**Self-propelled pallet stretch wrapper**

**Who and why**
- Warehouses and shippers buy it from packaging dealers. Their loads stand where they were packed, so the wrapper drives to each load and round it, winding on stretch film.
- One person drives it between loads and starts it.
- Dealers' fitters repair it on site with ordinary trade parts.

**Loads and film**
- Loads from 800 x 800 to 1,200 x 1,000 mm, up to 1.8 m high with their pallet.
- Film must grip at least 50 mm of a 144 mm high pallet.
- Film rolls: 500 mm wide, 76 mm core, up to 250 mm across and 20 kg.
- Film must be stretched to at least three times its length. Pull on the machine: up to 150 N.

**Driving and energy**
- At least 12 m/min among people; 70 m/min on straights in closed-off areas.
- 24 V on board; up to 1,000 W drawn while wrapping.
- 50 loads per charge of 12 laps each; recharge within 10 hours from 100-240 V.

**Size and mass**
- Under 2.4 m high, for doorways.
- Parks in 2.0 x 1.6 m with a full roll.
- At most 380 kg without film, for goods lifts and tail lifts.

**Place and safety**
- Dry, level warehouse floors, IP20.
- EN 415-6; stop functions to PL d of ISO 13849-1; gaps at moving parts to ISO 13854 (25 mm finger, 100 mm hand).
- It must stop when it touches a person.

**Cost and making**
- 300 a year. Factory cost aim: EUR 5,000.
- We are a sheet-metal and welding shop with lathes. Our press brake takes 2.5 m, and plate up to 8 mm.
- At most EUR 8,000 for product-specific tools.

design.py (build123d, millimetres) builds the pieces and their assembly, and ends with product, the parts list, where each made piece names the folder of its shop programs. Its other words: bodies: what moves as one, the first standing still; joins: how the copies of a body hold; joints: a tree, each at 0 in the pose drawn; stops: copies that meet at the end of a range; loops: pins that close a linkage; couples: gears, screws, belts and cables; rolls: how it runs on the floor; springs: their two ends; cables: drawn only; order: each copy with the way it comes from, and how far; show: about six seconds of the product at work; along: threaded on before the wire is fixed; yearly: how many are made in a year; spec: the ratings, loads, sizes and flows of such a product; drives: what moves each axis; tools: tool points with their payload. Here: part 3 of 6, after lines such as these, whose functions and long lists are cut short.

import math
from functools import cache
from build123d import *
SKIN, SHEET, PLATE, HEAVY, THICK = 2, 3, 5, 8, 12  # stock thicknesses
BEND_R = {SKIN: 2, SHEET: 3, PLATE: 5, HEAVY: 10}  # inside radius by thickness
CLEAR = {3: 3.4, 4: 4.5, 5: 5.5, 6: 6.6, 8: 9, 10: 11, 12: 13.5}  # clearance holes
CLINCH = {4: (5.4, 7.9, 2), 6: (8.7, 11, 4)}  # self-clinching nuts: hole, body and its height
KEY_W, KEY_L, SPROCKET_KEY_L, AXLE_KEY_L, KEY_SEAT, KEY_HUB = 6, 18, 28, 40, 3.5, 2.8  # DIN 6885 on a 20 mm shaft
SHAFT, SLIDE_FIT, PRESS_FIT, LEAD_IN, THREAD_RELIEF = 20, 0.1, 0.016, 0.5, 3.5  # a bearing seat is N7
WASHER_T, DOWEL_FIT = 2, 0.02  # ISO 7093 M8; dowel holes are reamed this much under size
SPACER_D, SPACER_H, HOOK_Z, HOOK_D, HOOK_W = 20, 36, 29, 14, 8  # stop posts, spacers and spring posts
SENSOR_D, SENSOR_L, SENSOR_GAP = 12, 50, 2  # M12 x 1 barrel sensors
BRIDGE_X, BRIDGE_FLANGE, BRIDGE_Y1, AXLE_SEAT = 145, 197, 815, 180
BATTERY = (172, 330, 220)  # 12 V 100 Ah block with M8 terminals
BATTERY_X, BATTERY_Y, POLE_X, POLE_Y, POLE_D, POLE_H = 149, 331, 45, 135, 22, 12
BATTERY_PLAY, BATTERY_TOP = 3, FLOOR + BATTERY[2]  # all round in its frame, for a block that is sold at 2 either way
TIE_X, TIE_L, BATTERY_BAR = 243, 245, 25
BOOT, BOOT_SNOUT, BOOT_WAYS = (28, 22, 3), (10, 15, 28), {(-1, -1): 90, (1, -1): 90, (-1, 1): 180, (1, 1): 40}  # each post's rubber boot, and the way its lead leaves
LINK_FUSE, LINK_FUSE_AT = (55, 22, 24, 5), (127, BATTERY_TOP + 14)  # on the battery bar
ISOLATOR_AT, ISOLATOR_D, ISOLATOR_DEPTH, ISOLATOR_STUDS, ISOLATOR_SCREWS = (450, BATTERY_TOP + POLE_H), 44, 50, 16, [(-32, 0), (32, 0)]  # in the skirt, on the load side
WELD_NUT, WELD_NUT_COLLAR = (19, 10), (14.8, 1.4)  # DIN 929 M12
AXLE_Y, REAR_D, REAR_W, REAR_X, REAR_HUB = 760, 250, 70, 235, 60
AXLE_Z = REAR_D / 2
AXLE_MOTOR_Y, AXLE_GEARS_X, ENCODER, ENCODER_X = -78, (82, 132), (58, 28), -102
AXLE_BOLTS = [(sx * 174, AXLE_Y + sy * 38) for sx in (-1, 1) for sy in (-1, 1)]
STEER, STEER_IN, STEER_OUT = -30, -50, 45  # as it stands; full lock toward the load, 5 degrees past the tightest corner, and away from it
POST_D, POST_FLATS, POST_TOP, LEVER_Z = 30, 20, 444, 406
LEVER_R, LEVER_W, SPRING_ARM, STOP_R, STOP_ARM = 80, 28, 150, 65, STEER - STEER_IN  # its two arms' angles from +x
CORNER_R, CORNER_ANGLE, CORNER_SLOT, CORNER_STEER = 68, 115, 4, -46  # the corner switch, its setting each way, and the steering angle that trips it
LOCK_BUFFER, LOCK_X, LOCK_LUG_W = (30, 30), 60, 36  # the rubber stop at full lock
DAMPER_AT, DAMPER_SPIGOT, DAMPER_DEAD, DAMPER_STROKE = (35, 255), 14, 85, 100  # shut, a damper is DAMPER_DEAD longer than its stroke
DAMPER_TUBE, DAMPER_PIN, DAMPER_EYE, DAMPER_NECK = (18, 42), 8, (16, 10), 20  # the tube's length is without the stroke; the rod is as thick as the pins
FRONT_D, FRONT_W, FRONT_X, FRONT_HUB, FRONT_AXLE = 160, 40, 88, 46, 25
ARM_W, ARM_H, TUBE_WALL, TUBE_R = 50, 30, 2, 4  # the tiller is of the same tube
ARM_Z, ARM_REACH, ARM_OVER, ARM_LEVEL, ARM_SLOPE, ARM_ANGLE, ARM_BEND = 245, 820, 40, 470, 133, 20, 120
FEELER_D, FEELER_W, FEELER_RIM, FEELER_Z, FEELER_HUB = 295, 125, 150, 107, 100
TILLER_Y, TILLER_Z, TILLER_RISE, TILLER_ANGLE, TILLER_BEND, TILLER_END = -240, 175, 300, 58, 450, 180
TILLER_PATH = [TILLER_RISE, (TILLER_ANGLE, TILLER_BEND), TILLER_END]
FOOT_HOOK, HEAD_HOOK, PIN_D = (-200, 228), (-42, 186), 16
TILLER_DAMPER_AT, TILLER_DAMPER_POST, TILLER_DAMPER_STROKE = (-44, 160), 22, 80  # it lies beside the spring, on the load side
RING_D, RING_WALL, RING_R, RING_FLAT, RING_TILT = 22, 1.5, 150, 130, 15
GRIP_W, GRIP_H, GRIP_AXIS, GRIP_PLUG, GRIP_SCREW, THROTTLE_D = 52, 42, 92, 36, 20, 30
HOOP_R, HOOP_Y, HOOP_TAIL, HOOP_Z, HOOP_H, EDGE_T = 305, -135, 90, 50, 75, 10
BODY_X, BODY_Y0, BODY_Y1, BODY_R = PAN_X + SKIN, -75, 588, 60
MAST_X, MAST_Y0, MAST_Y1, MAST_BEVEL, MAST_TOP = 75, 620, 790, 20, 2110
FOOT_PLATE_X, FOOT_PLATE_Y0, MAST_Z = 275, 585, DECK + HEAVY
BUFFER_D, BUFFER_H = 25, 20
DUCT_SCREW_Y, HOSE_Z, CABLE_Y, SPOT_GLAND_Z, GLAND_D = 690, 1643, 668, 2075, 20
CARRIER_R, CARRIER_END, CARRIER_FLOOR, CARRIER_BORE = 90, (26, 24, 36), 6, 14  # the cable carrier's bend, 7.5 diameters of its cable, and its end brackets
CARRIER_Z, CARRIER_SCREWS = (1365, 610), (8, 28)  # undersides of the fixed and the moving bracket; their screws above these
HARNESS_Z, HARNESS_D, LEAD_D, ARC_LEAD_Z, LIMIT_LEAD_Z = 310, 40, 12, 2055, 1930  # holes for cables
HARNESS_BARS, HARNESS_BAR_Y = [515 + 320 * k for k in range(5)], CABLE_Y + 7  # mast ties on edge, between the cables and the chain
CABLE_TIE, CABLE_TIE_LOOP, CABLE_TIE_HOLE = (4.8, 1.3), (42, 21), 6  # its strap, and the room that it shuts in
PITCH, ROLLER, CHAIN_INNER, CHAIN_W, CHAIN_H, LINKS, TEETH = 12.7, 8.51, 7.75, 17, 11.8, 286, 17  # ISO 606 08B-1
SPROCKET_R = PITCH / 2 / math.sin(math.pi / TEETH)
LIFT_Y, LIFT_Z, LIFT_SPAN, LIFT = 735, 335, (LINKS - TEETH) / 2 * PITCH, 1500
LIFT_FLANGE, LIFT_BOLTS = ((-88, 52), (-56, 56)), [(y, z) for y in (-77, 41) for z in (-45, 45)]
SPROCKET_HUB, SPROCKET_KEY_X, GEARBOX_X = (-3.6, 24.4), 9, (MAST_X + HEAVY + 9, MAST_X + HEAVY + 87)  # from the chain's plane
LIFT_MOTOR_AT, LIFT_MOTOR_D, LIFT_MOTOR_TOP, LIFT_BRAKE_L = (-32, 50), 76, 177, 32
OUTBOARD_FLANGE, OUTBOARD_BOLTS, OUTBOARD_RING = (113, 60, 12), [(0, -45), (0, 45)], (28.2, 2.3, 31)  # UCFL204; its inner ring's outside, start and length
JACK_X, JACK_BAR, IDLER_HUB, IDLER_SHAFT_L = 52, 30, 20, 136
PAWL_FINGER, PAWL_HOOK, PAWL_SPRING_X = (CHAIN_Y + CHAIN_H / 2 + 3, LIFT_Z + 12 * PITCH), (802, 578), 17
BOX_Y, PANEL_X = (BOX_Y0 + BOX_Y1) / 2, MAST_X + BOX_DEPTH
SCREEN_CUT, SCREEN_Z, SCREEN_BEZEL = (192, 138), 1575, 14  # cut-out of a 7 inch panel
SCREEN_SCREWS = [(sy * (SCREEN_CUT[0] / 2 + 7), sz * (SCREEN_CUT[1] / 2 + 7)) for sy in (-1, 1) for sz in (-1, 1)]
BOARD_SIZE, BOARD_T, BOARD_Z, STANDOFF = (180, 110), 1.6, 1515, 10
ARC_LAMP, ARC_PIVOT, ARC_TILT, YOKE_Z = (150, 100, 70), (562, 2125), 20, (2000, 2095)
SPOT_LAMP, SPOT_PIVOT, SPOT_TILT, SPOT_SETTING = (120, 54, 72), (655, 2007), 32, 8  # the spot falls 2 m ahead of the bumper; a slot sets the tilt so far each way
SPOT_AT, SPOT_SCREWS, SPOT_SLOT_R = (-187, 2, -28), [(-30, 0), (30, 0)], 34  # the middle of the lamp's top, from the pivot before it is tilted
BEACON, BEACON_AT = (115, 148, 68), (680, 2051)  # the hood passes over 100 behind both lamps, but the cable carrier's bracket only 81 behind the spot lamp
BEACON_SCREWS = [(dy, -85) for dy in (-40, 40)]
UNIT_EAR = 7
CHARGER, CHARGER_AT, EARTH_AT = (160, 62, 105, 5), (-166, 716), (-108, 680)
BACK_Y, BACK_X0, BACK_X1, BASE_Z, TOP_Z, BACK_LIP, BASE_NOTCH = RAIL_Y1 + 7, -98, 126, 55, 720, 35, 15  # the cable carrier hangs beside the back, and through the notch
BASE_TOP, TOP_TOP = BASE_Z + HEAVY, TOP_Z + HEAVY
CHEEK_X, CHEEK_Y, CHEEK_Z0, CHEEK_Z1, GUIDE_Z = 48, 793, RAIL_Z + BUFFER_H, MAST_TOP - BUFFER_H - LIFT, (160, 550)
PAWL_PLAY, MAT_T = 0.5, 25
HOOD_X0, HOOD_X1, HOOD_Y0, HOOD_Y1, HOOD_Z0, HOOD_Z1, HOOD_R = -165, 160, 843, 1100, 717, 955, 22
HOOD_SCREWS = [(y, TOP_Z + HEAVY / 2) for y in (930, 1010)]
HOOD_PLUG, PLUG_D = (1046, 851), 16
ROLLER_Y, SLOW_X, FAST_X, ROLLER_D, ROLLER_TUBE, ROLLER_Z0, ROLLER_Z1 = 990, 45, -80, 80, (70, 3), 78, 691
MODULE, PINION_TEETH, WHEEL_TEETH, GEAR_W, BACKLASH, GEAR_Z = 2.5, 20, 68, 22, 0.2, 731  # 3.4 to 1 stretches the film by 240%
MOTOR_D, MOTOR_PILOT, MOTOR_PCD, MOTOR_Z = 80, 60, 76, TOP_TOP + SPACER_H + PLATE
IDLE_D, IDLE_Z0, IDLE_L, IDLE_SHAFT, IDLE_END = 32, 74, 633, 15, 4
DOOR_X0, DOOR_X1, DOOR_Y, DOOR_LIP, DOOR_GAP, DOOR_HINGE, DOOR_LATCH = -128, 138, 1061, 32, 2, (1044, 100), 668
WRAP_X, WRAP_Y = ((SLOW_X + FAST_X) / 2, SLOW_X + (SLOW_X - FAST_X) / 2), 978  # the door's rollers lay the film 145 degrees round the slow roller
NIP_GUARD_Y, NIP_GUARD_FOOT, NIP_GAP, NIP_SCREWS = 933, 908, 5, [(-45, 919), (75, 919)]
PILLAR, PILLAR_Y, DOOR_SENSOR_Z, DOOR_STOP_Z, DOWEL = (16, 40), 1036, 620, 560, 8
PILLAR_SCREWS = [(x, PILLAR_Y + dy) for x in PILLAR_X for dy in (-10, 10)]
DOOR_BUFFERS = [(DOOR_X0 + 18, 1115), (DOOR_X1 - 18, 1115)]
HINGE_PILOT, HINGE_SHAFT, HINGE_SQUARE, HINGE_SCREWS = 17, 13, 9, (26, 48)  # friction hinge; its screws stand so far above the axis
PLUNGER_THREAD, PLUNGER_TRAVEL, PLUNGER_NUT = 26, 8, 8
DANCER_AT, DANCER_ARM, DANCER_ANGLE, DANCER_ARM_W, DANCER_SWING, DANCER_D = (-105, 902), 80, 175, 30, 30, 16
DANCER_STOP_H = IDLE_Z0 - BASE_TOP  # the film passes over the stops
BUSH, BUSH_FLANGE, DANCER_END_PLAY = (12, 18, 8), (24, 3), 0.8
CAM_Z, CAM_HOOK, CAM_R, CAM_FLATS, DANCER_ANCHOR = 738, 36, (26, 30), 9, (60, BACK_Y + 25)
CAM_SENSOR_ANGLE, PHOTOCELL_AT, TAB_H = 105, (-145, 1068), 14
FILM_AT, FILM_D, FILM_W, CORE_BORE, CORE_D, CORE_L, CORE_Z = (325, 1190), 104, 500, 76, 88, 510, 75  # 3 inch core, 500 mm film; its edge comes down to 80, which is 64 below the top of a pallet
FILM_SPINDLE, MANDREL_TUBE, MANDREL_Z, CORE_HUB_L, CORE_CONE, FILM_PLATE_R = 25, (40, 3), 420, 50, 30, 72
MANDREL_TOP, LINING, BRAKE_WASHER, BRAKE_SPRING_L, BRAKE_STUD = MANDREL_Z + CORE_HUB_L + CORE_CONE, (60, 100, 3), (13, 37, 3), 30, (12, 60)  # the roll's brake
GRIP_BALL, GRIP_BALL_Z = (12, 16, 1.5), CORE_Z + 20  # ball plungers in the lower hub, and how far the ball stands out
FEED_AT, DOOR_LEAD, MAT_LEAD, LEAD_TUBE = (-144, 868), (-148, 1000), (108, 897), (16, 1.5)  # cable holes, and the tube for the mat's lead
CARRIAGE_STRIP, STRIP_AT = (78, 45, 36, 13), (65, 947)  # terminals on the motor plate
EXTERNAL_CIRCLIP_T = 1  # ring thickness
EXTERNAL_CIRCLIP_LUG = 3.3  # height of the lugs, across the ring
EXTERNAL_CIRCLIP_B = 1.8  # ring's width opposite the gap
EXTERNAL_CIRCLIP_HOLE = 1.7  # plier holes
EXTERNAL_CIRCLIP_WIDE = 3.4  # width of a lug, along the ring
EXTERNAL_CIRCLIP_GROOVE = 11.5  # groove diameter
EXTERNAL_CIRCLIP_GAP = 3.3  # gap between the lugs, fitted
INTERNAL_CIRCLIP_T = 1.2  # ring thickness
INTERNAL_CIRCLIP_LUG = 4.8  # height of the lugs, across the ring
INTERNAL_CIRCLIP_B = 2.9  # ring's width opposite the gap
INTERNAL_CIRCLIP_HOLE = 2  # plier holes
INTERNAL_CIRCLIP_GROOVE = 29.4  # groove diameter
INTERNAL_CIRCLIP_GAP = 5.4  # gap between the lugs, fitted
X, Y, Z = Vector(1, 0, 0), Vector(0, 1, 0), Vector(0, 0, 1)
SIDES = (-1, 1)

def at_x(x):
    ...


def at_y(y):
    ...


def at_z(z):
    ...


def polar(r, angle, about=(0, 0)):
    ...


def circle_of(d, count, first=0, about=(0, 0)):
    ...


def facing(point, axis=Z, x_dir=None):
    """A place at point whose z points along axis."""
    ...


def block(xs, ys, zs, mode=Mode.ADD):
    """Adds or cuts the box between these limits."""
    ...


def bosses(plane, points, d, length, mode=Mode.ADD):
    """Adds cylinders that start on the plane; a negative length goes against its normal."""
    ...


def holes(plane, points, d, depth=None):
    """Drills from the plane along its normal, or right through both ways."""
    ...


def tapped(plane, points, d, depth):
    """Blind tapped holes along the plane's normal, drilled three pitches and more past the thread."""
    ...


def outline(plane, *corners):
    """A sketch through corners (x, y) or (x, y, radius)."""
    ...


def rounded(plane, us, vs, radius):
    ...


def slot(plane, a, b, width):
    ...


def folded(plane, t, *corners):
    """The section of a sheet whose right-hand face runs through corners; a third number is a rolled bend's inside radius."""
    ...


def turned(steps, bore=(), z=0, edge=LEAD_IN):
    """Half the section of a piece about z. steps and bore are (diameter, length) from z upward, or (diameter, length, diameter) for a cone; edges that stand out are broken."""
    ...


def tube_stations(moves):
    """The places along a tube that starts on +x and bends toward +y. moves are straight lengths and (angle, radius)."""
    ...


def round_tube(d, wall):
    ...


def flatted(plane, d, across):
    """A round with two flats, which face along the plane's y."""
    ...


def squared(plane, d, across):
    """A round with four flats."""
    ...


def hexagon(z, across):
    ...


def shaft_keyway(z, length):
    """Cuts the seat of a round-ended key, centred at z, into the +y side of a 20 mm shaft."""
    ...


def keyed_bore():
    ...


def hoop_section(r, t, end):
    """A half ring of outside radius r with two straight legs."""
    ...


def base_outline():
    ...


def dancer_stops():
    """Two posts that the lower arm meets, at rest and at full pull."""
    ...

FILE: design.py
def make_nip_guard():
    """It shuts the rollers' nips on the mast's side. Its flanges end NIP_GAP from the fast roller and from the outer wrap roller."""
    x0, x1, y, bend = FAST_X - SKIN / 2, WRAP_X[1] + SKIN / 2, NIP_GUARD_Y, SKIN + BEND_R[SKIN]
    with BuildPart() as guard:
        extrude(folded(at_x(x0 + bend + SKIN), SKIN, (NIP_GUARD_FOOT, BASE_TOP), (y + SKIN, BASE_TOP), (y + SKIN, TOP_Z), (NIP_GUARD_FOOT, TOP_Z)), amount=x1 - x0 - 2 * (bend + SKIN))
        extrude(folded(at_z(BASE_TOP + bend + SKIN), SKIN, (x0, ROLLER_Y - ROLLER_D / 2 - NIP_GAP), (x0, y), (x1, y), (x1, WRAP_Y - IDLE_D / 2 - NIP_GAP)), amount=TOP_Z - BASE_TOP - 2 * (bend + SKIN))
        holes(Plane.XY, NIP_SCREWS, CLEAR[6])
    return guard.part


def make_lead_tube():
    """It stands between the plates on the ends of two snap bushes, and keeps the mat's lead out of the film."""
    with BuildPart() as tube:
        extrude(round_tube(*LEAD_TUBE), amount=TOP_Z - BASE_TOP - 0.5)
    return tube.part


def make_dancer_shaft():
    """z is the height above the floor."""
    low, high, top = BASE_TOP + BUSH_FLANGE[1], TOP_Z - BUSH_FLANGE[1] - DANCER_END_PLAY, CAM_Z + HEAVY - 0.5
    with BuildPart() as shaft:
        revolve(turned([(BUSH[0] - 0.05, low - BASE_Z), (DANCER_D, high - low), (BUSH[0] - 0.05, top - high)], z=BASE_Z), Axis.Z)
        for s in SIDES:
            block((-DANCER_D, DANCER_D), (s * CAM_FLATS / 2, s * DANCER_D), (CAM_Z, top), Mode.SUBTRACT)
        tapped(at_z(top), [(0, 0)], 6, -14)
    return shaft.part


def make_dancer_arm():
    with BuildPart() as arm:
        extrude(slot(Plane.XY, (0, 0), (DANCER_ARM, 0), DANCER_ARM_W), amount=PLATE)
        holes(Plane.XY, [(0, 0)], DANCER_D + 0.2)
        holes(Plane.XY, [(DANCER_ARM, 0)], CLEAR[6])
    return arm.part


def make_dancer_stop():
    with BuildPart() as post:
        revolve(turned([(SPACER_D, DANCER_STOP_H)], [(8.5, DANCER_STOP_H)]), Axis.Z)
    return post.part


def make_dancer_cam():
    """The rim is off centre, so the sensor's gap grows as the film pulls."""
    with BuildPart() as cam:
        bosses(Plane.XY, [polar(CAM_R[1] - CAM_R[0], CAM_SENSOR_ANGLE - 90)], 2 * CAM_R[1], HEAVY)
        extrude(slot(Plane.XY, (0, 0), (0, -CAM_HOOK), 24), amount=HEAVY)
        extrude(flatted(Plane.XY, BUSH[0] + 0.15, CAM_FLATS + 0.2), amount=HEAVY, mode=Mode.SUBTRACT)
        holes(Plane.XY, [(0, -CAM_HOOK)], 8)
    return cam.part


def make_sensor_tab():
    with BuildPart() as tab:
        extrude(outline(Plane.XY, (-14, -TAB_H), (14, -TAB_H), (14, 14, 6), (-14, 14, 6)), amount=PLATE)
        holes(Plane.XY, [(0, 0)], SENSOR_D)
    return tab.part


def make_hood_shell():
    r, x = HOOD_R - SKIN, (HOOD_X0 + HOOD_X1) / 2
    with BuildPart() as shell:
        extrude(folded(at_z(HOOD_Z0), SKIN, (x + 0.5, HOOD_Y0), (HOOD_X1, HOOD_Y0, r), (HOOD_X1, HOOD_Y1, r), (HOOD_X0, HOOD_Y1, r), (HOOD_X0, HOOD_Y0, r), (x - 0.5, HOOD_Y0)), amount=HOOD_Z1 - SKIN - HOOD_Z0)
        holes(Plane.YZ, HOOD_SCREWS, CLEAR[4])
        holes(at_x(HOOD_X0), [(PHOTOCELL_AT[1], TOP_TOP + TAB_H)], 16, SKIN)
        holes(at_x(HOOD_X1), [HOOD_PLUG], PLUG_D, -SKIN)  # for greasing the gears
    return shell.part


def make_hood_top():
    with BuildPart() as top:
        extrude(rounded(Plane.XY, (HOOD_X0, HOOD_X1), (HOOD_Y0, HOOD_Y1), HOOD_R), amount=-SKIN)
    return top.part


def make_film_spindle():
    """The nut on its stud sets the brake's spring."""
    with BuildPart() as spindle:
        revolve(turned([(FILM_SPINDLE, MANDREL_TOP - 3 - BASE_TOP), BRAKE_STUD]), Axis.Z)
        tapped(Plane.XY, [(0, 0)], 12, 28)
    return spindle.part


def grip_balls():
    """The places of the ball plungers' floors, round the lower hub."""
    _, length, ball = GRIP_BALL
    return [facing((*polar(CORE_BORE / 2 - ball - length, angle), GRIP_BALL_Z), polar(1, angle), Z) for angle in (90, 210, 330)]


def core_hub(lower):
    """A hub for a 76 mm core, with a cone that leads the roll on. It slips into the mandrel's tube. The lower one has the flange that the roll stands on, and runs on the brake's lining; z is its height above the floor."""
    plug, seat, z = (MANDREL_TUBE[0] - 2 * MANDREL_TUBE[1] - 0.4, 25), [(CORE_BORE - 1, CORE_HUB_L), (CORE_BORE - 1, CORE_CONE, MANDREL_TUBE[0])], BASE_TOP + LINING[2]
    steps = [(FILM_D, CORE_Z - z), *seat, plug] if lower else [plug, *seat]
    with BuildPart() as hub:
        revolve(turned(steps, [(FILM_SPINDLE + 0.5, sum(step[1] for step in steps))], z=z if lower else -plug[1], edge=1), Axis.Z)
        for place in grip_balls() if lower else ():
            holes(Plane(place), [(0, 0)], GRIP_BALL[0] - 0.1, CORE_BORE / 2)
    return hub.part


def make_lower_core_hub():
    return core_hub(True)


def make_upper_core_hub():
    return core_hub(False)


def make_mandrel_tube():
    with BuildPart() as tube:
        extrude(round_tube(*MANDREL_TUBE), amount=MANDREL_Z - CORE_Z - CORE_HUB_L - CORE_CONE)
    return tube.part


# ---- Springs: wire, outside diameter, active coils, free length

SPRINGS = {"Steering spring": (6, 44, 48, 364), "Tiller spring": (4.5, 36, 24, 167), "Dancer spring": (4, 29, 28, 158), "Bumper spring": (1.8, 26, 14, 200), "Pawl spring": (1, 10, 60, 78),
           "Brake spring": (2.5, 22, 6, 41)}  # its 100 N and the roll's weight hold the film back with 36 N; the slow roller needs 16


def spring(name, length):
    """One that pulls ends in two hooks, which lie in the xz plane."""
    wire, outside, _, free = SPRINGS[name]
    hook = outside - wire if free < length else 0
    with BuildPart() as coil:
        bosses(at_z(hook), [(0, 0)], outside, length - 2 * hook)
        holes(Plane.XY, [(0, 0)], outside - 2 * wire)
        for end in (Location(), Pos(0, 0, length) * Rot(0, 180, 0)) if hook else ():
            with BuildLine(mode=Mode.PRIVATE) as path:
                Line((hook / 2, 0, hook + wire), (hook / 2, 0, hook / 2))
                ThreePointArc((hook / 2, 0, hook / 2), (0, 0, 0), (-0.4 * hook, 0, 0.8 * hook))
            sweep(Face(Wire.make_circle(0.48 * wire, Plane((hook / 2, 0, hook + wire)))).moved(end), path.wire().moved(end))
        block((-outside, outside), (-outside, outside), (0, length), Mode.INTERSECT)  # the length runs between the middles of the hooks' wire
    return coil.part

# ---- Standard parts and bought units

CAP_HEAD = {4: 7, 5: 8.5, 6: 10, 8: 13, 10: 16}
BUTTON_HEAD = {3: (5.7, 1.65), 4: (7.6, 2.2), 5: (9.5, 2.75), 6: (10.5, 3.3), 8: (14, 4.4), 10: (17.5, 5.5)}
HEXAGON = {4: (7, 2.8, 3.2, 5), 6: (10, 4, 5.2, 7), 8: (13, 5.3, 6.8, 9.2), 10: (16, 6.4, 8.4, 11.4), 12: (18, 7.5, 10.8, 14.4), 16: (24, 10, 14.8, 19.6)}  # across flats, head, nut, lock nut


def shank(d, length):
    return outline(Plane.XZ, (0, 0), (0, -length), (d / 2 - 0.5, -length), (d / 2, 0.5 - length), (d / 2, 0))


@cache
def cap_screw(d, length):
    with BuildPart() as screw:
        revolve(turned([(d, length), (CAP_HEAD[d], d)], z=-length, edge=0.3), Axis.Z)
        extrude(hexagon(d, 0.77 * d), amount=-0.55 * d, mode=Mode.SUBTRACT)
    return screw.part


@cache
def button_screw(d, length):
    across, high = BUTTON_HEAD[d]
    with BuildPart() as screw:
        revolve(outline(Plane.XZ, (0, 0), (across / 2, 0), (across / 2, 0.15 * high), (0.38 * across, 0.75 * high, d / 2), (0.2 * across, high), (0, high)), Axis.Z)
        revolve(shank(d, length), Axis.Z)
        extrude(hexagon(high, 0.62 * d), amount=-0.6 * high, mode=Mode.SUBTRACT)
    return screw.part


@cache
def hex_bolt(d, length):
    with BuildPart() as bolt:
        extrude(hexagon(0, HEXAGON[d][0]), amount=HEXAGON[d][1])
        revolve(shank(d, length), Axis.Z)
    return bolt.part


@cache
def lock_nut(d):
    across, _, high, overall = HEXAGON[d]
    with BuildPart() as nut:
        extrude(hexagon(0, across), amount=high)
        bosses(Plane.XY, [(0, 0)], 0.93 * across, overall)
        holes(Plane.XY, [(0, 0)], d)
    return nut.part


@cache
def plain_nut(d, high):
    with BuildPart() as nut:
        extrude(hexagon(0, HEXAGON[d][0]), amount=high)
        holes(Plane.XY, [(0, 0)], d)
    return nut.part


def make_weld_nut():
    (across, high), (collar, proud) = WELD_NUT, WELD_NUT_COLLAR
    with BuildPart() as nut:
        extrude(hexagon(0, across), amount=high - proud)
        bosses(Plane.XY, [(0, 0)], collar - 0.1, -proud)
        holes(Plane.XY, [(0, 0)], 12)
    return nut.part


@cache
def clinch_nut(d):
    hole, body, high = CLINCH[d]
    with BuildPart() as nut:
        revolve(turned([(hole, 0.9), (body, high)], [(d, high + 0.9)], z=-0.9, edge=0), Axis.Z)
    return nut.part


@cache
def ring(bore, outside, width):
    with BuildPart() as part:
        bosses(Plane.XY, [(0, 0)], outside, width)
        holes(Plane.XY, [(0, 0)], bore)
    return part.part


@cache
def pin(d, length):
    with BuildPart() as part:
        revolve(turned([(d, length)]), Axis.Z)
    return part.part


def inner_ring(size):
    return ring(size[0], size[0] + 0.32 * (size[1] - size[0]), size[2])


def outer_ring(size):
    return ring(size[0] + 0.32 * (size[1] - size[0]) + 0.1, size[1], size[2])


def end_washer():
    return ring(8.4, 24, WASHER_T)


@cache
def tie_rod():
    with BuildPart() as rod:
        revolve(shank(8, TIE_L), Axis.Z)
    return rod.part


@cache
def key(length):
    """Drawn in its seat on the +y side of a shaft along z."""
    half = (length - KEY_W) / 2
    with BuildPart() as part:
        extrude(slot(at_y(SHAFT / 2 - KEY_SEAT), (0, -half), (0, half), KEY_W), amount=-KEY_W)
    return part.part


def make_spring_anchor():
    neck = CHEEK_X - PAWL_SPRING_X
    with BuildPart() as anchor:
        revolve(turned([(6, neck - 1), (4, 2), (6, 34 - neck)], edge=0.3), Axis.Z)
    return anchor.part


def set_screw(length):
    with BuildPart() as screw:
        revolve(shank(6, length), Axis.Z)
        extrude(hexagon(0, 3), amount=-min(3.5, length / 2), mode=Mode.SUBTRACT)
    return screw.part


def make_circlip():
    with BuildPart() as clip:
        add(ring(19, 24.2, 1.2))
        block((-1.8, 1.8), (-20, 0), (0, 2), Mode.SUBTRACT)
    return clip.part


def make_external_circlip_ring():
    inner = EXTERNAL_CIRCLIP_GROOVE / 2  # it sits on the groove's floor
    across = EXTERNAL_CIRCLIP_GAP / 2 + EXTERNAL_CIRCLIP_WIDE / 2  # from the middle to a plier hole
    with BuildPart() as ring:
        with BuildSketch() as flat:
            with Locations((0, 0.2 * EXTERNAL_CIRCLIP_B)):
                Circle(inner + 0.8 * EXTERNAL_CIRCLIP_B)  # off centre: the ring thins towards its lugs
            with Locations((-across, -0.6 * inner), (across, -0.6 * inner)):
                Rectangle(EXTERNAL_CIRCLIP_WIDE, inner + EXTERNAL_CIRCLIP_LUG, align=(Align.CENTER, Align.MAX))
            Circle(inner + EXTERNAL_CIRCLIP_LUG, mode=Mode.INTERSECT)
            Circle(inner, mode=Mode.SUBTRACT)
            Rectangle(EXTERNAL_CIRCLIP_GAP, inner + 2 * EXTERNAL_CIRCLIP_LUG, align=(Align.CENTER, Align.MAX), mode=Mode.SUBTRACT)
            fillet(flat.vertices(), 0.15 * EXTERNAL_CIRCLIP_B)
            down = math.sqrt((inner + EXTERNAL_CIRCLIP_LUG - EXTERNAL_CIRCLIP_HOLE) ** 2 - across**2)
            with Locations((-across, -down), (across, -down)):
                Circle(EXTERNAL_CIRCLIP_HOLE / 2, mode=Mode.SUBTRACT)  # for the pliers
        extrude(amount=EXTERNAL_CIRCLIP_T)
    return ring.part


def make_internal_circlip_ring():
    outer = INTERNAL_CIRCLIP_GROOVE / 2  # it presses on the groove's floor
    reach, across = outer - INTERNAL_CIRCLIP_LUG + INTERNAL_CIRCLIP_HOLE, INTERNAL_CIRCLIP_GAP / 2 + INTERNAL_CIRCLIP_HOLE  # a plier hole from the middle of the ring, and of the gap
    turn = math.asin(across / reach)
    with BuildPart() as ring:
        with BuildSketch() as flat:
            Circle(outer + INTERNAL_CIRCLIP_B)
            with Locations((0, -0.2 * INTERNAL_CIRCLIP_B)):
                Circle(outer - 0.8 * INTERNAL_CIRCLIP_B, mode=Mode.SUBTRACT)  # off centre: the ring thins towards its lugs
            with Locations(Location((0, 0, 0), (0, 0, math.degrees(turn)))):
                with Locations((-INTERNAL_CIRCLIP_GAP / 4, -outer)):
                    Rectangle(2 * INTERNAL_CIRCLIP_HOLE + INTERNAL_CIRCLIP_GAP / 2, 2 * INTERNAL_CIRCLIP_LUG)
            mirror(about=Plane.YZ)
            Circle(outer, mode=Mode.INTERSECT)
            Rectangle(INTERNAL_CIRCLIP_GAP, 2 * outer, align=(Align.CENTER, Align.MAX), mode=Mode.SUBTRACT)
            fillet(flat.vertices(), 0.2 * INTERNAL_CIRCLIP_B)
            with Locations(*[(side * across, -reach * math.cos(turn)) for side in (-1, 1)]):
                Circle(INTERNAL_CIRCLIP_HOLE / 2, mode=Mode.SUBTRACT)  # for the pliers
        extrude(amount=INTERNAL_CIRCLIP_T)
    return ring.part


@cache
def make_rivet_nut():
    with BuildPart() as nut:
        revolve(turned([(7, 12), (10, 1)], [(5, 5.5), (5.6, 7.5)], z=-12, edge=0.3), Axis.Z)
    return nut.part


@cache
def make_grommet():
    """The sheet lies from z = 0 down, between the two flanges."""
    with BuildPart() as grommet:
        for z in (0, -SHEET - 2):
            bosses(at_z(z), [(0, 0)], HARNESS_D + 4, 2)
        fillet(grommet.edges(), 0.8)
        bosses(Plane.XY, [(0, 0)], HARNESS_D, -SHEET)
        holes(Plane.XY, [(0, 0)], HARNESS_D - 8)
    return grommet.part


@cache
def snap_bush(wall, hole=LEAD_D):
    """The sheet lies from z = 0 down, between the head and the barb."""
    r = hole / 2
    with BuildPart() as bush:
        revolve(outline(Plane.XZ, (r - 1.4, 1.5, 0.8), (r + 1.5, 1.5, 0.5), (r + 1.5, 0), (r, 0), (r, -wall), (r + 0.35, -wall), (r - 0.4, -wall - 3), (r - 1.4, -wall - 3)), Axis.Z)
        with Locations((0, 0, -0.5)), PolarLocations(0, 2, angular_range=180):  # four fingers
            Box(2 * hole, 1.5, wall + 3, align=(Align.CENTER, Align.CENTER, Align.MAX), mode=Mode.SUBTRACT)
    return bush.part


def make_hole_plug():
    with BuildPart() as plug:
        add(snap_bush(SKIN, PLUG_D))
        bosses(Plane.XY, [(0, 0)], PLUG_D, 1.5)
    return plug.part


@cache
def make_carrier_end():
    """Its floor lies on y = 0 and has two nuts moulded in; the cable runs along z and is tied to its comb."""
    w, deep, length = CARRIER_END
    with BuildPart() as end:
        block((-w / 2, w / 2), (0, deep), (0, length))
        block((4 - w / 2, w / 2 - 4), (CARRIER_FLOOR, CARRIER_FLOOR + CARRIER_BORE), (0, length), Mode.SUBTRACT)
        holes(Plane.XZ, [(0, rise) for rise in CARRIER_SCREWS], 4, -CARRIER_FLOOR)
    return end.part


def make_cable_tie():
    """Its bar lies from y = 0 back, and the cables in front of it."""
    (width, t), x, deep = CABLE_TIE, CABLE_TIE_LOOP[0] / 2, CABLE_TIE_LOOP[1]
    with BuildPart() as tie:
        for out, mode in ((t, Mode.ADD), (0, Mode.SUBTRACT)):
            extrude(outline(Plane.XY, (-x - out, -deep - out, 15 + out), (x + out, -deep - out, 15 + out), (x + out, PLATE + out), (-x - out, PLATE + out)), amount=width / 2, both=True, mode=mode)
        block((-3, 3), (-deep - 6, -deep), (-4, 4))  # its lock
    return tie.part


def make_tapping_screw():
    with BuildPart() as screw:
        revolve(turned([(3.9, 13), (7.5, 2.8)], z=-13), Axis.Z)
    return screw.part


@cache
def make_shoulder_screw():
    with BuildPart() as screw:
        revolve(turned([(6, 8.4), (4.6, 2.6), (DAMPER_PIN, 12), (13, 5.5)], z=-11, edge=0.3), Axis.Z)
        extrude(hexagon(17.5, 4), amount=-3.3, mode=Mode.SUBTRACT)
    return screw.part


def damper_eye(x, way):
    d, thick = DAMPER_EYE
    extrude(slot(Plane.XY, (x, 0), (x + way * (DAMPER_NECK - d / 2 + 3), 0), d), amount=thick / 2, both=True)
    holes(Plane.XY, [(x, 0)], DAMPER_PIN + 0.1)


def damper_tube(stroke):
    """Its eye lies on the origin, and the rod leaves along x."""
    d, length = DAMPER_TUBE[0], DAMPER_TUBE[1] + stroke
    with BuildPart() as tube:
        bosses(at_x(DAMPER_NECK), [(0, 0)], d, length)
        fillet(tube.edges().filter_by(GeomType.CIRCLE), 2)
        damper_eye(0, 1)
        holes(at_x(DAMPER_NECK + length), [(0, 0)], DAMPER_PIN + 0.06, 6 - length)
    return tube.part


def damper_rod(stroke):
    with BuildPart() as rod:
        bosses(at_x(-DAMPER_NECK), [(0, 0)], DAMPER_PIN, 2 * DAMPER_NECK + 8 - DAMPER_DEAD - stroke)
        damper_eye(0, -1)
    return rod.part


def make_damper_tube():
    return damper_tube(DAMPER_STROKE)


def make_damper_rod():
    return damper_rod(DAMPER_STROKE)


def make_tiller_damper_tube():
    return damper_tube(TILLER_DAMPER_STROKE)


def make_tiller_damper_rod():
    return damper_rod(TILLER_DAMPER_STROKE)


def make_lock_buffer():
    with BuildPart() as buffer:
        revolve(turned([LOCK_BUFFER], edge=1), Axis.Z)
        revolve(shank(8, 20), Axis.Z)
    return buffer.part


@cache
def make_grip_ball():
    d, length, ball = GRIP_BALL
    with BuildPart() as plunger:
        revolve(turned([(d, length)]), Axis.Z)
        with Locations((0, 0, length + ball - d / 3)):
            Sphere(d / 3)
    return plunger.part

def make_wing_screw():
    with BuildPart() as screw:
        revolve(shank(8, 20), Axis.Z)
        revolve(outline(Plane.XZ, (0, 0), (8, 0), (6.2, 10), (0, 10)), Axis.Z)
        extrude(outline(Plane.XZ, (-6, 1), (6, 1), (21, 9, 5), (18, 22, 5), (0, 8), (-18, 22, 5), (-21, 9, 5)), amount=2.2, both=True)
    return screw.part


def make_knob():
    with BuildPart() as knob:
        revolve(outline(Plane.XZ, (0, 0), (12.5, 0), (13, 18, 12), (20, 34, 5), (19, 44, 6), (0, 45)), Axis.Z)
        revolve(shank(8, 14), Axis.Z)
    return knob.part


@cache
def make_tube_plug():
    h, w, wall = ARM_H / 2, ARM_W / 2, TUBE_WALL - 0.04
    with BuildPart() as plug:
        extrude(rounded(Plane.XY, (-w, w), (-h, h), TUBE_R), amount=3)
        extrude(rounded(Plane.XY, (wall - w, w - wall), (wall - h, h - wall), TUBE_R - wall), amount=-14)
        block((5 - w, w - 5), (5 - h, h - 5), (-14, 0), Mode.SUBTRACT)
    return plug.part


@cache
def flanged_bush(size, flange):
    with BuildPart() as bush:
        revolve(turned([(size[1], size[2] - flange[1]), flange], [(size[0], size[2])], z=flange[1] - size[2], edge=0.4), Axis.Z)
    return bush.part


@cache
def rubber_buffer(stud):
    """It has a tapped hole at the top, and a stud or a second hole below."""
    with BuildPart() as buffer:
        revolve(turned([(BUFFER_D, BUFFER_H)], edge=0.3), Axis.Z)
        holes(at_z(BUFFER_H), [(0, 0)], 6, -6)
        if stud:
            revolve(shank(6, 18), Axis.Z)
        else:
            holes(Plane.XY, [(0, 0)], 6, 6)
    return buffer.part


@cache
def make_gland():
    with BuildPart() as gland:
        revolve(outline(Plane.XZ, (0, -9), (GLAND_D / 2, -9), (GLAND_D / 2, 0), (11.5, 0), (11.5, 30, 3), (0, 30)), Axis.Z)
        for z, high in ((0, 5), (11, 12)):
            extrude(hexagon(z, 24), amount=high)
        holes(Plane.XY, [(0, 0)], 13)
    return gland.part


@cache
def make_gland_nut():
    with BuildPart() as nut:
        extrude(hexagon(0, 26), amount=6)
        holes(Plane.XY, [(0, 0)], GLAND_D)
    return nut.part


@cache
def make_sensor():
    """Its sensing face lies on z = 0 and its lead leaves at the top."""
    with BuildPart() as sensor:
        revolve(turned([(SENSOR_D, SENSOR_L - 5), (9, 5)]), Axis.Z)
    return sensor.part


@cache
def make_plunger_body():
    with BuildPart() as body:
        revolve(shank(16, PLUNGER_THREAD), Axis.Z)
        extrude(hexagon(0, 19), amount=8)
        holes(Plane.XY, [(0, 0)], DOWEL + 0.06)
    return body.part


@cache
def make_plunger_pin():
    tip = -PLUNGER_THREAD - PLUNGER_TRAVEL
    with BuildPart() as plunger:
        revolve(outline(Plane.XZ, (0, tip), (3.3, tip), (4, tip + 0.7), (4, 8), (9.5, 8), (9, 18, 8), (16, 27, 3), (13, 37.3, 6), (0, 37.3)), Axis.Z)
    return plunger.part


@cache
def make_hinge_case():
    """Its flange lies on z = 0, with the screws on +y."""
    with BuildPart() as case:
        revolve(turned([(HINGE_PILOT - 0.05, PILLAR[0]), (24, 24)], z=-PILLAR[0]), Axis.Z)
        extrude(slot(Plane.XY, (0, 0), (0, HINGE_SCREWS[1]), 20), amount=6)
        holes(Plane.XY, [(0, rise) for rise in HINGE_SCREWS], CLEAR[6])
        holes(at_z(2), [(0, 0)], HINGE_SHAFT + 0.06, -PILLAR[0] - 2)
        holes(at_z(2), [(0, 0)], 18, 18)
    return case.part


@cache
def make_hinge_shaft():
    with BuildPart() as shaft:
        revolve(turned([(HINGE_SHAFT, PILLAR[0] + DOOR_GAP + 2), (17.94, 18)], z=-PILLAR[0] - DOOR_GAP, edge=0), Axis.Z)
        extrude(squared(at_z(-PILLAR[0] - DOOR_GAP), HINGE_SHAFT - 1, HINGE_SQUARE), amount=-SHEET - HEAVY - 1)
    return shaft.part


def make_switch_mat():
    """It hangs under the carriage, and stops the lift if it comes down on a foot. It trips within 4 and its foam gives 12 more; the braked lift runs on 6 at most."""
    with BuildPart() as mat:
        extrude(base_outline(), amount=-MAT_T)
        holes(Plane.XY, PILLAR_SCREWS + dancer_stops() + DOOR_BUFFERS + [MAT_LEAD], 18)
        holes(Plane.XY, [FILM_AT], 30)
    return mat.part


def make_safety_edge():
    """It covers the hoop from end to end, and trips wherever it is touched, whether the hoop slides or not."""
    with BuildPart() as edge:
        extrude(hoop_section(HOOP_R + EDGE_T, EDGE_T, HOOP_TAIL), amount=HOOP_H)
    return edge.part


def tread(d, rim, width, shoulder):
    with BuildPart() as tyre:
        revolve(outline(Plane.XZ, (rim / 2, -width / 2), (d / 2, -width / 2, shoulder), (d / 2, width / 2, shoulder), (rim / 2, width / 2)), Axis.Z)
    return tyre.part


def wheel_centre(rim, width, hub, hub_length, bore):
    """Five spokes between rim and hub."""
    with BuildPart() as centre:
        revolve(turned([(rim, width)], [(rim - 12, width)], z=-width / 2), Axis.Z)
        with PolarLocations((rim + hub) / 4 - 3, 5, 20):
            Box((rim - hub) / 2, rim / 8, width - 6)
        bosses(at_z(-hub_length / 2 + 1), [(0, 0)], hub, hub_length - 2)
        holes(Plane.XY, [(0, 0)], bore)
    return centre.part


def wheel_bearings(length, seat):
    """Two sealed bearings and the tube between their inner rings."""
    with BuildPart() as bearings:
        revolve(turned([(26, 1), (seat, 12), (26, length - 26), (seat, 12), (26, 1)], [(SHAFT, length)], z=-length / 2, edge=0), Axis.Z)
    return bearings.part


@cache
def make_front_centre():
    with BuildPart() as centre:
        add(wheel_centre(124, FRONT_W, 50, FRONT_HUB, 36))
        for s in SIDES:
            holes(at_z(s * FRONT_HUB / 2), [(0, 0)], 42.1, -s * 13)
    return centre.part


@cache
def make_rear_centre():
    with BuildPart() as centre:
        add(wheel_centre(190, REAR_W - 10, 50, REAR_HUB + 2, SHAFT))
        keyed_bore()
    return centre.part


def make_feeler_tyre():
    r, w = FEELER_D / 2, FEELER_W / 2
    with BuildPart() as tyre:
        revolve(outline(Plane.XZ, (FEELER_RIM / 2, 14 - w), (FEELER_RIM / 2 + 14, -w, 14), (r, -w, 24), (r, w, 24), (FEELER_RIM / 2 + 14, w, 14), (FEELER_RIM / 2, w - 14)), Axis.Z)
        revolve(rounded(Plane.XZ, (FEELER_RIM / 2 + 8, r - 10), (10 - w, w - 10), 20), Axis.Z, mode=Mode.SUBTRACT)
        for z in (-24, -8, 8, 24):  # tread
            revolve(rounded(Plane.XZ, (r - 3, r + 3), (z - 2, z + 2), 1), Axis.Z, mode=Mode.SUBTRACT)
    return tyre.part


def make_feeler_rim():
    w = FEELER_W / 2 - 14
    with BuildPart() as rim:
        add(ring(FEELER_RIM - 6, FEELER_RIM, 2 * w).moved(Pos(0, 0, -w)))
        bosses(at_z(-2), [(0, 0)], FEELER_RIM - 2, 4)
        bosses(at_z(1 - FEELER_HUB / 2), [(0, 0)], 48, FEELER_HUB - 2)
        holes(Plane.XY, [(0, 0)], 38)
        for s in SIDES:
            holes(at_z(s * FEELER_HUB / 2), [(0, 0)], 42.1, -s * 13)
    return rim.part


def make_transaxle_case():
    (x0, x1), end = AXLE_GEARS_X, REAR_X - REAR_HUB / 2 - 9
    with BuildPart() as case:
        bosses(at_x(-end), [(0, 0)], 45, 2 * end)
        bosses(at_x(x0), [(0, 0)], 136, x1 - x0)  # differential
        extrude(slot(at_x(x0), (0, 0), (AXLE_MOTOR_Y, 0), 104), amount=x1 - x0)  # reduction gears
        for x, _ in AXLE_BOLTS[::2]:
            block((x - 19, x + 19), (-52, 52), (-10, AXLE_SEAT - AXLE_Z))
        holes(at_z(AXLE_SEAT - AXLE_Z), [(x, y - AXLE_Y) for x, y in AXLE_BOLTS], 10, -22)
        for s in SIDES:
            holes(at_x(s * x1), [(0, 0)], SHAFT + 0.06, s * 100)
    return case.part


def make_transaxle_motor():
    with BuildPart() as motor:
        revolve(turned([(100, 14), (96, 106), (100, 20)], edge=1), Axis.Z)
    return motor.part


def make_transaxle_brake():
    with BuildPart() as brake:
        revolve(turned([(84, 34), (60, 10)], edge=2), Axis.Z)
        block((-5, 5), (-62, -30), (24, 28))  # freewheel lever
    return brake.part


def make_transaxle_encoder():
    with BuildPart() as encoder:
        revolve(turned([ENCODER], edge=1), Axis.Z)
    return encoder.part


@cache
def make_half_shaft():
    hub = REAR_X - REAR_HUB / 2
    with BuildPart() as shaft:
        revolve(turned([(SHAFT, hub - 8.5 - AXLE_GEARS_X[1]), (30, 8.5), (SHAFT, REAR_HUB - 0.5)], z=AXLE_GEARS_X[1]), Axis.Z)
        shaft_keyway(REAR_X, AXLE_KEY_L)
        holes(at_z(hub + REAR_HUB - 0.5), [(0, 0)], 8, -18)
    return shaft.part


def hollow_shaft_steps(play=0):
    x0, x1 = GEARBOX_X
    return [(30 + play, 10 - play), (44 + play, x1 - x0 - 20 + 2 * play), (30 + play, 10 - play)]


def make_lift_gear_motor():
    """The flange lies on z = 0; worm and motor stand along y."""
    x0, x1 = (x - MAST_X - HEAVY for x in GEARBOX_X)
    with BuildPart() as unit:
        extrude(rounded(Plane.XY, *LIFT_FLANGE, 8), amount=x0)
        bosses(at_z(-5), [(0, 0)], 50, 20)
        bosses(at_z(x0), [(0, 0)], 94, x1 - x0)
        bosses(at_y(-40), [(-34, LIFT_MOTOR_AT[1])], 56, -92)
        bosses(at_y(52), [LIFT_MOTOR_AT], LIFT_MOTOR_D, 52 - LIFT_MOTOR_TOP)
        holes(Plane.XY, LIFT_BOLTS, CLEAR[8], x0)
        holes(Plane.XY, [(0, 0)], 27)
        revolve(turned(hollow_shaft_steps(0.06), z=x0, edge=0), Axis.Z, mode=Mode.SUBTRACT)
    return unit.part


def make_lift_brake():
    with BuildPart() as brake:
        revolve(turned([(LIFT_MOTOR_D, LIFT_BRAKE_L)], edge=2), Axis.Z)
    return brake.part


def make_lift_shaft():
    """The gearbox's hollow shaft; z is measured from the chain's plane."""
    with BuildPart() as shaft:
        revolve(turned(hollow_shaft_steps(), z=GEARBOX_X[0]), Axis.Z)
        keyed_bore()
    return shaft.part


def make_outboard_housing():
    (length, width, thick), (ring_d, _, _), (_, bolt) = OUTBOARD_FLANGE, OUTBOARD_RING, OUTBOARD_BOLTS[1]
    with BuildPart() as housing:
        extrude(slot(Plane.XY, *OUTBOARD_BOLTS, length - 2 * bolt), amount=thick)
        revolve(turned([(width, thick), (width, 13.5, width - 5)]), Axis.Z)
        holes(Plane.XY, OUTBOARD_BOLTS, 12)
        holes(Plane.XY, [(0, 0)], ring_d + 0.06)
        holes(at_z(10.95), [(0, 0)], 36.06, 8.1)
    return housing.part


def make_outboard_ring():
    d, start, length = OUTBOARD_RING
    with BuildPart() as inner:
        revolve(turned([(d, 11 - start), (36, 8), (d, start + length - 19)], [(SHAFT, length)], z=start, edge=0), Axis.Z)
        holes(at_y(0), [(0, start + length - 4)], 6, -d)
    return inner.part


def sprocket_blank(hub_d, z0, z1):
    """A tooth gap lies on +y."""
    with BuildPart() as sprocket:
        revolve(outline(Plane.XZ, (0, -3.6), (SPROCKET_R - 3, -3.6), (SPROCKET_R + 2.5, -2), (SPROCKET_R + 2.5, 2), (SPROCKET_R - 3, 3.6), (0, 3.6)), Axis.Z)
        for angle in (90 + 360 * k / TEETH for k in range(TEETH)):
            holes(Plane.XY, [polar(SPROCKET_R, angle)], ROLLER + 0.1)
            extrude(outline(Plane.XY, *[polar(SPROCKET_R + up, angle + s * wide) for s, up, wide in ((-1, -1.6, 6.6), (-1, 4, 9), (1, 4, 9), (1, -1.6, 6.6))]), amount=4, both=True, mode=Mode.SUBTRACT)
        bosses(at_z(z0), [(0, 0)], hub_d, z1 - z0)
    return sprocket.part


def make_lift_sprocket():
    with BuildPart() as sprocket:
        add(sprocket_blank(45, *SPROCKET_HUB))
        keyed_bore()
        holes(at_y(0), [(0, 14)], 6, -30)
    return sprocket.part


def make_idler_sprocket():
    with BuildPart() as sprocket:
        add(sprocket_blank(47, -7, 7))
        holes(Plane.XY, [(0, 0)], 28.1)
        holes(at_z(-4), [(0, 0)], 38.1, 8)
    return sprocket.part


def make_idler_bearing():
    with BuildPart() as bearing:
        revolve(turned([(28, IDLER_HUB / 2 - 4), (38, 8), (28, IDLER_HUB / 2 - 4)], [(SHAFT, IDLER_HUB)], z=-IDLER_HUB / 2, edge=0), Axis.Z)
    return bearing.part


def chain_point(s, out=0):
    """Where the chain is s pitches on from the foot of its rear run, and out from its pitch line."""
    run, wrap = LIFT_SPAN / PITCH, TEETH / 2
    back, s = divmod(s % LINKS, run + wrap)
    y, z = (SPROCKET_R + out, s * PITCH) if s <= run else polar(SPROCKET_R + out, 180 * (s - run) / wrap, (0, LIFT_SPAN))
    return (-y, LIFT_SPAN - z) if back else (y, z)


def make_chain():
    with BuildPart() as chain:
        with BuildSketch(Plane.YZ, mode=Mode.PRIVATE) as plates:
            for side, mode in ((1, Mode.ADD), (-1, Mode.SUBTRACT)):
                add(Face(Wire([Edge.make_three_point_arc(chain_point(k - 0.5, side * 4), chain_point(k, side * CHAIN_H / 2), chain_point(k + 0.5, side * 4)) for k in range(LINKS)])), mode=mode)
        for s in SIDES:
            extrude(plates.sketch.moved(Pos(s * CHAIN_INNER / 2, 0, 0)), amount=(CHAIN_W - CHAIN_INNER) / 2, dir=X * s)
        bosses(at_x(-CHAIN_INNER / 2), [chain_point(k) for k in range(LINKS)], ROLLER, CHAIN_INNER)
    return chain.part


def make_film_gear_motor():
    with BuildPart() as unit:
        revolve(turned([(MOTOR_PILOT, 3), (MOTOR_D + 10, 14), (MOTOR_D, 50), (MOTOR_D - 4, 90), (MOTOR_D - 10, 10)], z=-3, edge=1), Axis.Z)
        holes(Plane.XY, circle_of(MOTOR_PCD, 4, 70), 5, 10)
        holes(at_z(-3), [(0, 0)], 26.06, 13)
        holes(at_z(10), [(0, 0)], 40, 20)
    return unit.part


def make_film_motor_shaft():
    """z is measured from the pinion's underside."""
    with BuildPart() as shaft:
        revolve(turned([(SHAFT, GEAR_W - 0.5), (26, MOTOR_Z + 10 - GEAR_Z - GEAR_W), (39.9, 20)], z=0.5), Axis.Z)
        shaft_keyway(GEAR_W / 2, KEY_L)
        holes(at_z(0.5), [(0, 0)], 8, 18)
    return shaft.part


def make_throttle_case():
    with BuildPart() as case:
        revolve(turned([(THROTTLE_D, GRIP_W)], [(8.06, GRIP_W / 2 - 15), (14, 30), (8.06, GRIP_W / 2 - 15)], z=-GRIP_W / 2), Axis.Z)
        holes(at_y(THROTTLE_D / 2), [(0, 0)], 4, 6.5)
    return case.part


def make_throttle_shaft():
    end = GRIP_W / 2 + 13
    with BuildPart() as shaft:
        revolve(turned([(8, GRIP_W / 2 - 14), (13.9, 30), (8, GRIP_W / 2 - 14)], z=-GRIP_W / 2 - 1, edge=0), Axis.Z)
        extrude(flatted(Plane.XY, 8, 6), amount=end, both=True)
        for s in SIDES:
            holes(at_z(s * end), [(0, 0)], 4, -s * 10)
    return shaft.part


@cache
def make_battery():
    w, length, h = BATTERY
    with BuildPart() as battery:
        extrude(rounded(Plane.XY, (-w / 2, w / 2), (-length / 2, length / 2), 8), amount=h)
        for s in SIDES:
            bosses(at_z(h), [(0, s * POLE_Y)], POLE_D, POLE_H / 2)
            extrude(hexagon(h, 13).moved(Pos(0, s * POLE_Y)), amount=POLE_H)
            bosses(at_z(h), [(x, s * 70) for x in (-POLE_X, 0, POLE_X)], 24, 2)  # vent caps
    return battery.part


def make_terminal_boot():
    """It is pushed over the post, and the lead leaves along x."""
    (d, high, wall), (bore, snout, length) = BOOT, BOOT_SNOUT
    with BuildPart() as boot:
        bosses(Plane.XY, [(0, 0)], d, high)
        fillet(boot.edges().sort_by(Axis.Z)[-1], 2)
        bosses(Plane.YZ, [(0, POLE_H)], snout, length)
        holes(Plane.XY, [(0, 0)], POLE_D - 0.6, high - wall)
        holes(Plane.YZ, [(0, POLE_H)], bore, length)
    return boot.part


def make_battery_isolator():
    """Its flange lies behind the skirt, on z = 0; the leads go into the shrouded back."""
    with BuildPart() as switch:
        extrude(rounded(Plane.XY, (-41, 41), (-28, 28), 8), amount=-10)
        bosses(Plane.XY, [(0, 0)], 54, -ISOLATOR_DEPTH)
        bosses(Plane.XY, [(0, 0)], ISOLATOR_D, 10)
        extrude(slot(at_z(10), (0, -15), (0, 15), 12), amount=16)
        holes(Plane.YZ, [(-10, 18)], 7)  # for a padlock
        holes(Plane.XY, ISOLATOR_SCREWS, 6, -10)
    return switch.part


def cased_unit(size, fins=0):
    """A module on a base with two ears, with a row of screw terminals on its +y side."""
    length, width, high, ways = size
    with BuildPart() as unit:
        extrude(rounded(Plane.XY, (-length / 2 - 2 * UNIT_EAR, length / 2 + 2 * UNIT_EAR), (-width / 2, width / 2), 4), amount=3)
        block((-length / 2, length / 2), (-width / 2, width / 2), (0, high))
        block((-length / 2, length / 2), (width / 2 - 14, width / 2), (high / 2, high), Mode.SUBTRACT)
        bosses(at_z(high / 2), [((k - ways // 2) * length / ways, width / 2 - 7) for k in range(ways)], min(8, length / ways - 1.5), 5)
        for k in range(fins):
            x = (k + 1) * length / (fins + 1) - length / 2
            block((x - 2.5, x + 2.5), (-width / 2, width / 2), (high - 10, high), Mode.SUBTRACT)
        holes(Plane.XY, [(s * (length / 2 + UNIT_EAR), 0) for s in SIDES], CLEAR[4])
    return unit.part


def make_charger():
    with BuildPart() as charger:
        add(cased_unit(CHARGER, 9))
        block((CHARGER[0] / 2 - 16, CHARGER[0] / 2), (-12, 12), (56, 73), Mode.SUBTRACT)  # IEC 60320 C14 inlet
    return charger.part


def make_touch_screen():
    w, h = (size / 2 for size in SCREEN_CUT)
    with BuildPart() as screen:
        extrude(rounded(Plane.XY, (-w - SCREEN_BEZEL, w + SCREEN_BEZEL), (-h - SCREEN_BEZEL, h + SCREEN_BEZEL), 6), amount=5)
        extrude(rounded(Plane.XY, (1 - w, w - 1), (1 - h, h - 1), 3), amount=-34)
        block((-77, 77), (-43, 43), (4, 5), Mode.SUBTRACT)
        holes(Plane.XY, SCREEN_SCREWS, CLEAR[4])
    return screen.part


@cache
def button_head(kind):
    with BuildPart() as head:
        revolve(turned([(22, 13), (29.5, 11), (24, 3)], z=-13), Axis.Z)
        if kind == "stop":
            revolve(outline(Plane.XZ, (0, 14), (10, 14), (10, 20), (20, 20, 1), (20, 36, 8), (0, 39)), Axis.Z)
        if kind == "key":
            extrude(outline(Plane.XZ, (-4, 14), (4, 14), (11, 22, 3), (11, 36, 6), (-11, 36, 6), (-11, 22, 3)), amount=1.2, both=True)
    return head.part


@cache
def make_contact_block():
    with BuildPart() as contacts:
        bosses(Plane.XY, [(0, 0)], 29, 6)
        block((-15, 15), (-21, 21), (6, 45))
        holes(Plane.XY, [(0, 0)], 22, 12)
    return contacts.part


def make_arc_lamp():
    w, h, d = (size / 2 for size in ARC_LAMP)
    with BuildPart() as lamp:
        extrude(outline(Plane.XZ, (25 - w, -h, 14), (w - 25, -h, 14), (w, 25 - h, 14), (w, h - 32, 14), (w - 32, h, 22), (32 - w, h, 22), (-w, h - 32, 14), (-w, 25 - h, 14)), amount=d, both=True)
        fillet(lamp.faces().sort_by(Axis.Y)[0].edges(), 6)
        for x in range(-48, 49, 16):  # cooling fins
            block((x - 4, x + 4), (d - 14, d), (-h, h), Mode.SUBTRACT)
        for s in SIDES:
            holes(at_x(s * w), [(0, 0)], 6, -s * 12)
    return lamp.part


def make_arc_lens():
    with BuildPart() as lens:
        extrude(rounded(at_y(-ARC_LAMP[2] / 2), (-62, 62), (-18, 24), 14), amount=7)
        fillet(lens.faces().sort_by(Axis.Y)[0].edges(), 5)
    return lens.part


def make_spot_lamp():
    w, d, h = SPOT_LAMP
    with BuildPart() as lamp:
        block((-w / 2, w / 2), (-d / 2, d / 2), (-h, 0))
        fillet(lamp.edges(), 6)
        holes(Plane.XY, SPOT_SCREWS, 6, -12)
    return lamp.part


def make_spot_lens():
    w, d, h = SPOT_LAMP
    with BuildPart() as lens:
        extrude(rounded(at_y(-d / 2), (10 - w / 2, w / 2 - 10), (10 - h, -10), 12), amount=5)
    return lens.part


def make_beacon():
    w, h, d = BEACON
    with BuildPart() as beacon:
        extrude(rounded(Plane.XY, (-w / 2, w / 2), (-h / 2, h / 2), 8), amount=d)
        extrude(rounded(Plane.XY, (-w / 2 + 6, w / 2 - 6), (-h / 2 - 20, 0), 8), amount=4)
        holes(Plane.XY, BEACON_SCREWS, CLEAR[6])
        holes(Plane.XY, [(CABLE_Y - BEACON_AT[0], 0)], 20, 4)  # cable entry
    return beacon.part


def make_beacon_lens():
    with BuildPart() as lens:
        extrude(rounded(at_z(BEACON[2]), (-46, 46), (-50, 54), 16), amount=18)
        fillet(lens.faces().sort_by(Axis.Z)[-1].edges(), 10)
    return lens.part


# ---- Where everything stands

def places(plane, points, outward=1):
    """Places on a plane, with z along its normal or against it."""
    return [facing(plane.from_local_coords(p), plane.z_dir * outward) for p in points]


def both_sides(x, points):
    """Places on the +x and the -x side, facing out."""
    return [facing((s * x, *p), X * s) for s in SIDES for p in points]


def up(spots, by):
    return [p * Pos(0, 0, by) for p in spots]


def behind(spots, by):
    """The places of the nuts for screws that pass through this much."""
    return [p * Pos(0, 0, -by) * Rot(180, 0, 0) for p in spots]


def hooked(name, axis, *pins):
    """The ends of a spring whose hooks lie round two parallel pins, each a point and a diameter, and the pins' direction."""
    (a, a_d), (b, b_d), wire = *pins, SPRINGS[name][0]
    way = axis.cross(Vector(b) - Vector(a)).cross(axis).normalized()
    return Vector(a) - way * (a_d + wire) / 2, Vector(b) + way * (b_d + wire) / 2, axis


def meshed(phase, teeth, toward, others):
    """The turn of a gear of others teeth that meshes with one lying at phase."""
    return toward + 180 + 180 / others - (phase - toward) * teeth / others


def spot(frame, *point):
    return (frame * Pos(*point)).position


steer = Rot(0, 0, STEER)
across = spot(steer, 1, 0, 0)
tiller = steer * facing((0, TILLER_Y, TILLER_Z), -X, Z)
grip = tiller * tube_stations(TILLER_PATH)[-1]
throttle = grip * Pos(GRIP_AXIS, 0, 0)
handle = steer * Pos(ARM_W / 2, TILLER_Y + tube_stations(TILLER_PATH)[-2].position.Y, TILLER_Z + tube_stations(TILLER_PATH)[-2].position.X) * Rot(RING_TILT, 0, 0)
feeler = Pos(-ARM_REACH, 0, 0)
lift_axle, idler_axle = (facing((0, LIFT_Y, LIFT_Z + z), X, -Z) for z in (0, LIFT_SPAN))
lift_motor = facing((MAST_X + HEAVY, LIFT_Y, LIFT_Z), X)
outboard = facing((-MAST_X - THICK, LIFT_Y, LIFT_Z), -X) * Rot(0, 0, 180)
harness_bars = [Pos(0, HARNESS_BAR_Y, z) for z in HARNESS_BARS]
corner_switch = polar(CORNER_R, CORNER_ANGLE)
damper_pins = [Vector(*p, LEVER_Z + THICK) for p in (DAMPER_AT, polar(STOP_R, STOP_ARM))]
damper_way, damper_length = (damper_pins[1] - damper_pins[0]).normalized(), (damper_pins[1] - damper_pins[0]).length
damper_eyes = [facing(p + Z * 6, Z, damper_way) for p in damper_pins]
tiller_damper_post = steer * facing((HOOK_Z - SPACER_H - HEAVY, *TILLER_DAMPER_AT), -X)
tiller_damper_pins = [spot(steer, HOOK_Z - SPACER_H - HEAVY - TILLER_DAMPER_POST, *p) for p in (FOOT_HOOK, TILLER_DAMPER_AT)]
tiller_damper_span = tiller_damper_pins[1] - tiller_damper_pins[0]
tiller_damper_eyes = [facing(p - across * 6, -across, tiller_damper_span) for p in tiller_damper_pins]
arc_lamp = Pos(0, *ARC_PIVOT) * Rot(ARC_TILT, 0, 0)
spot_arm = Pos(0, *SPOT_PIVOT) * Rot(SPOT_TILT, 0, 0)
spot_lamp = spot_arm * Pos(SPOT_AT)
isolator = facing((SKIN - BODY_X, *ISOLATOR_AT), -X)
battery_bar = Pos(0, BATTERY_Y - (BATTERY_BAR + SHEET) / 2, BATTERY_TOP)
link_fuse = facing((LINK_FUSE_AT[0], battery_bar.position.Y, LINK_FUSE_AT[1]), -Y, -X)
boots = {(sx, sy): Pos(sx * BATTERY_X, BATTERY_Y + sy * POLE_Y, BATTERY_TOP) * Rot(0, 0, way) for (sx, sy), way in BOOT_WAYS.items()}
beacon = facing((MAST_X + THICK, *BEACON_AT), X)
screen = facing((PANEL_X + SKIN, BOX_Y, SCREEN_Z), X)
board = facing((MAST_X + STANDOFF, BOX_Y, BOARD_Z), X)
charger = Pos(*CHARGER_AT, MAST_Z) * Rot(0, 0, 90)
carriage_strip = Pos(*STRIP_AT, MOTOR_Z) * Rot(0, 0, 180)
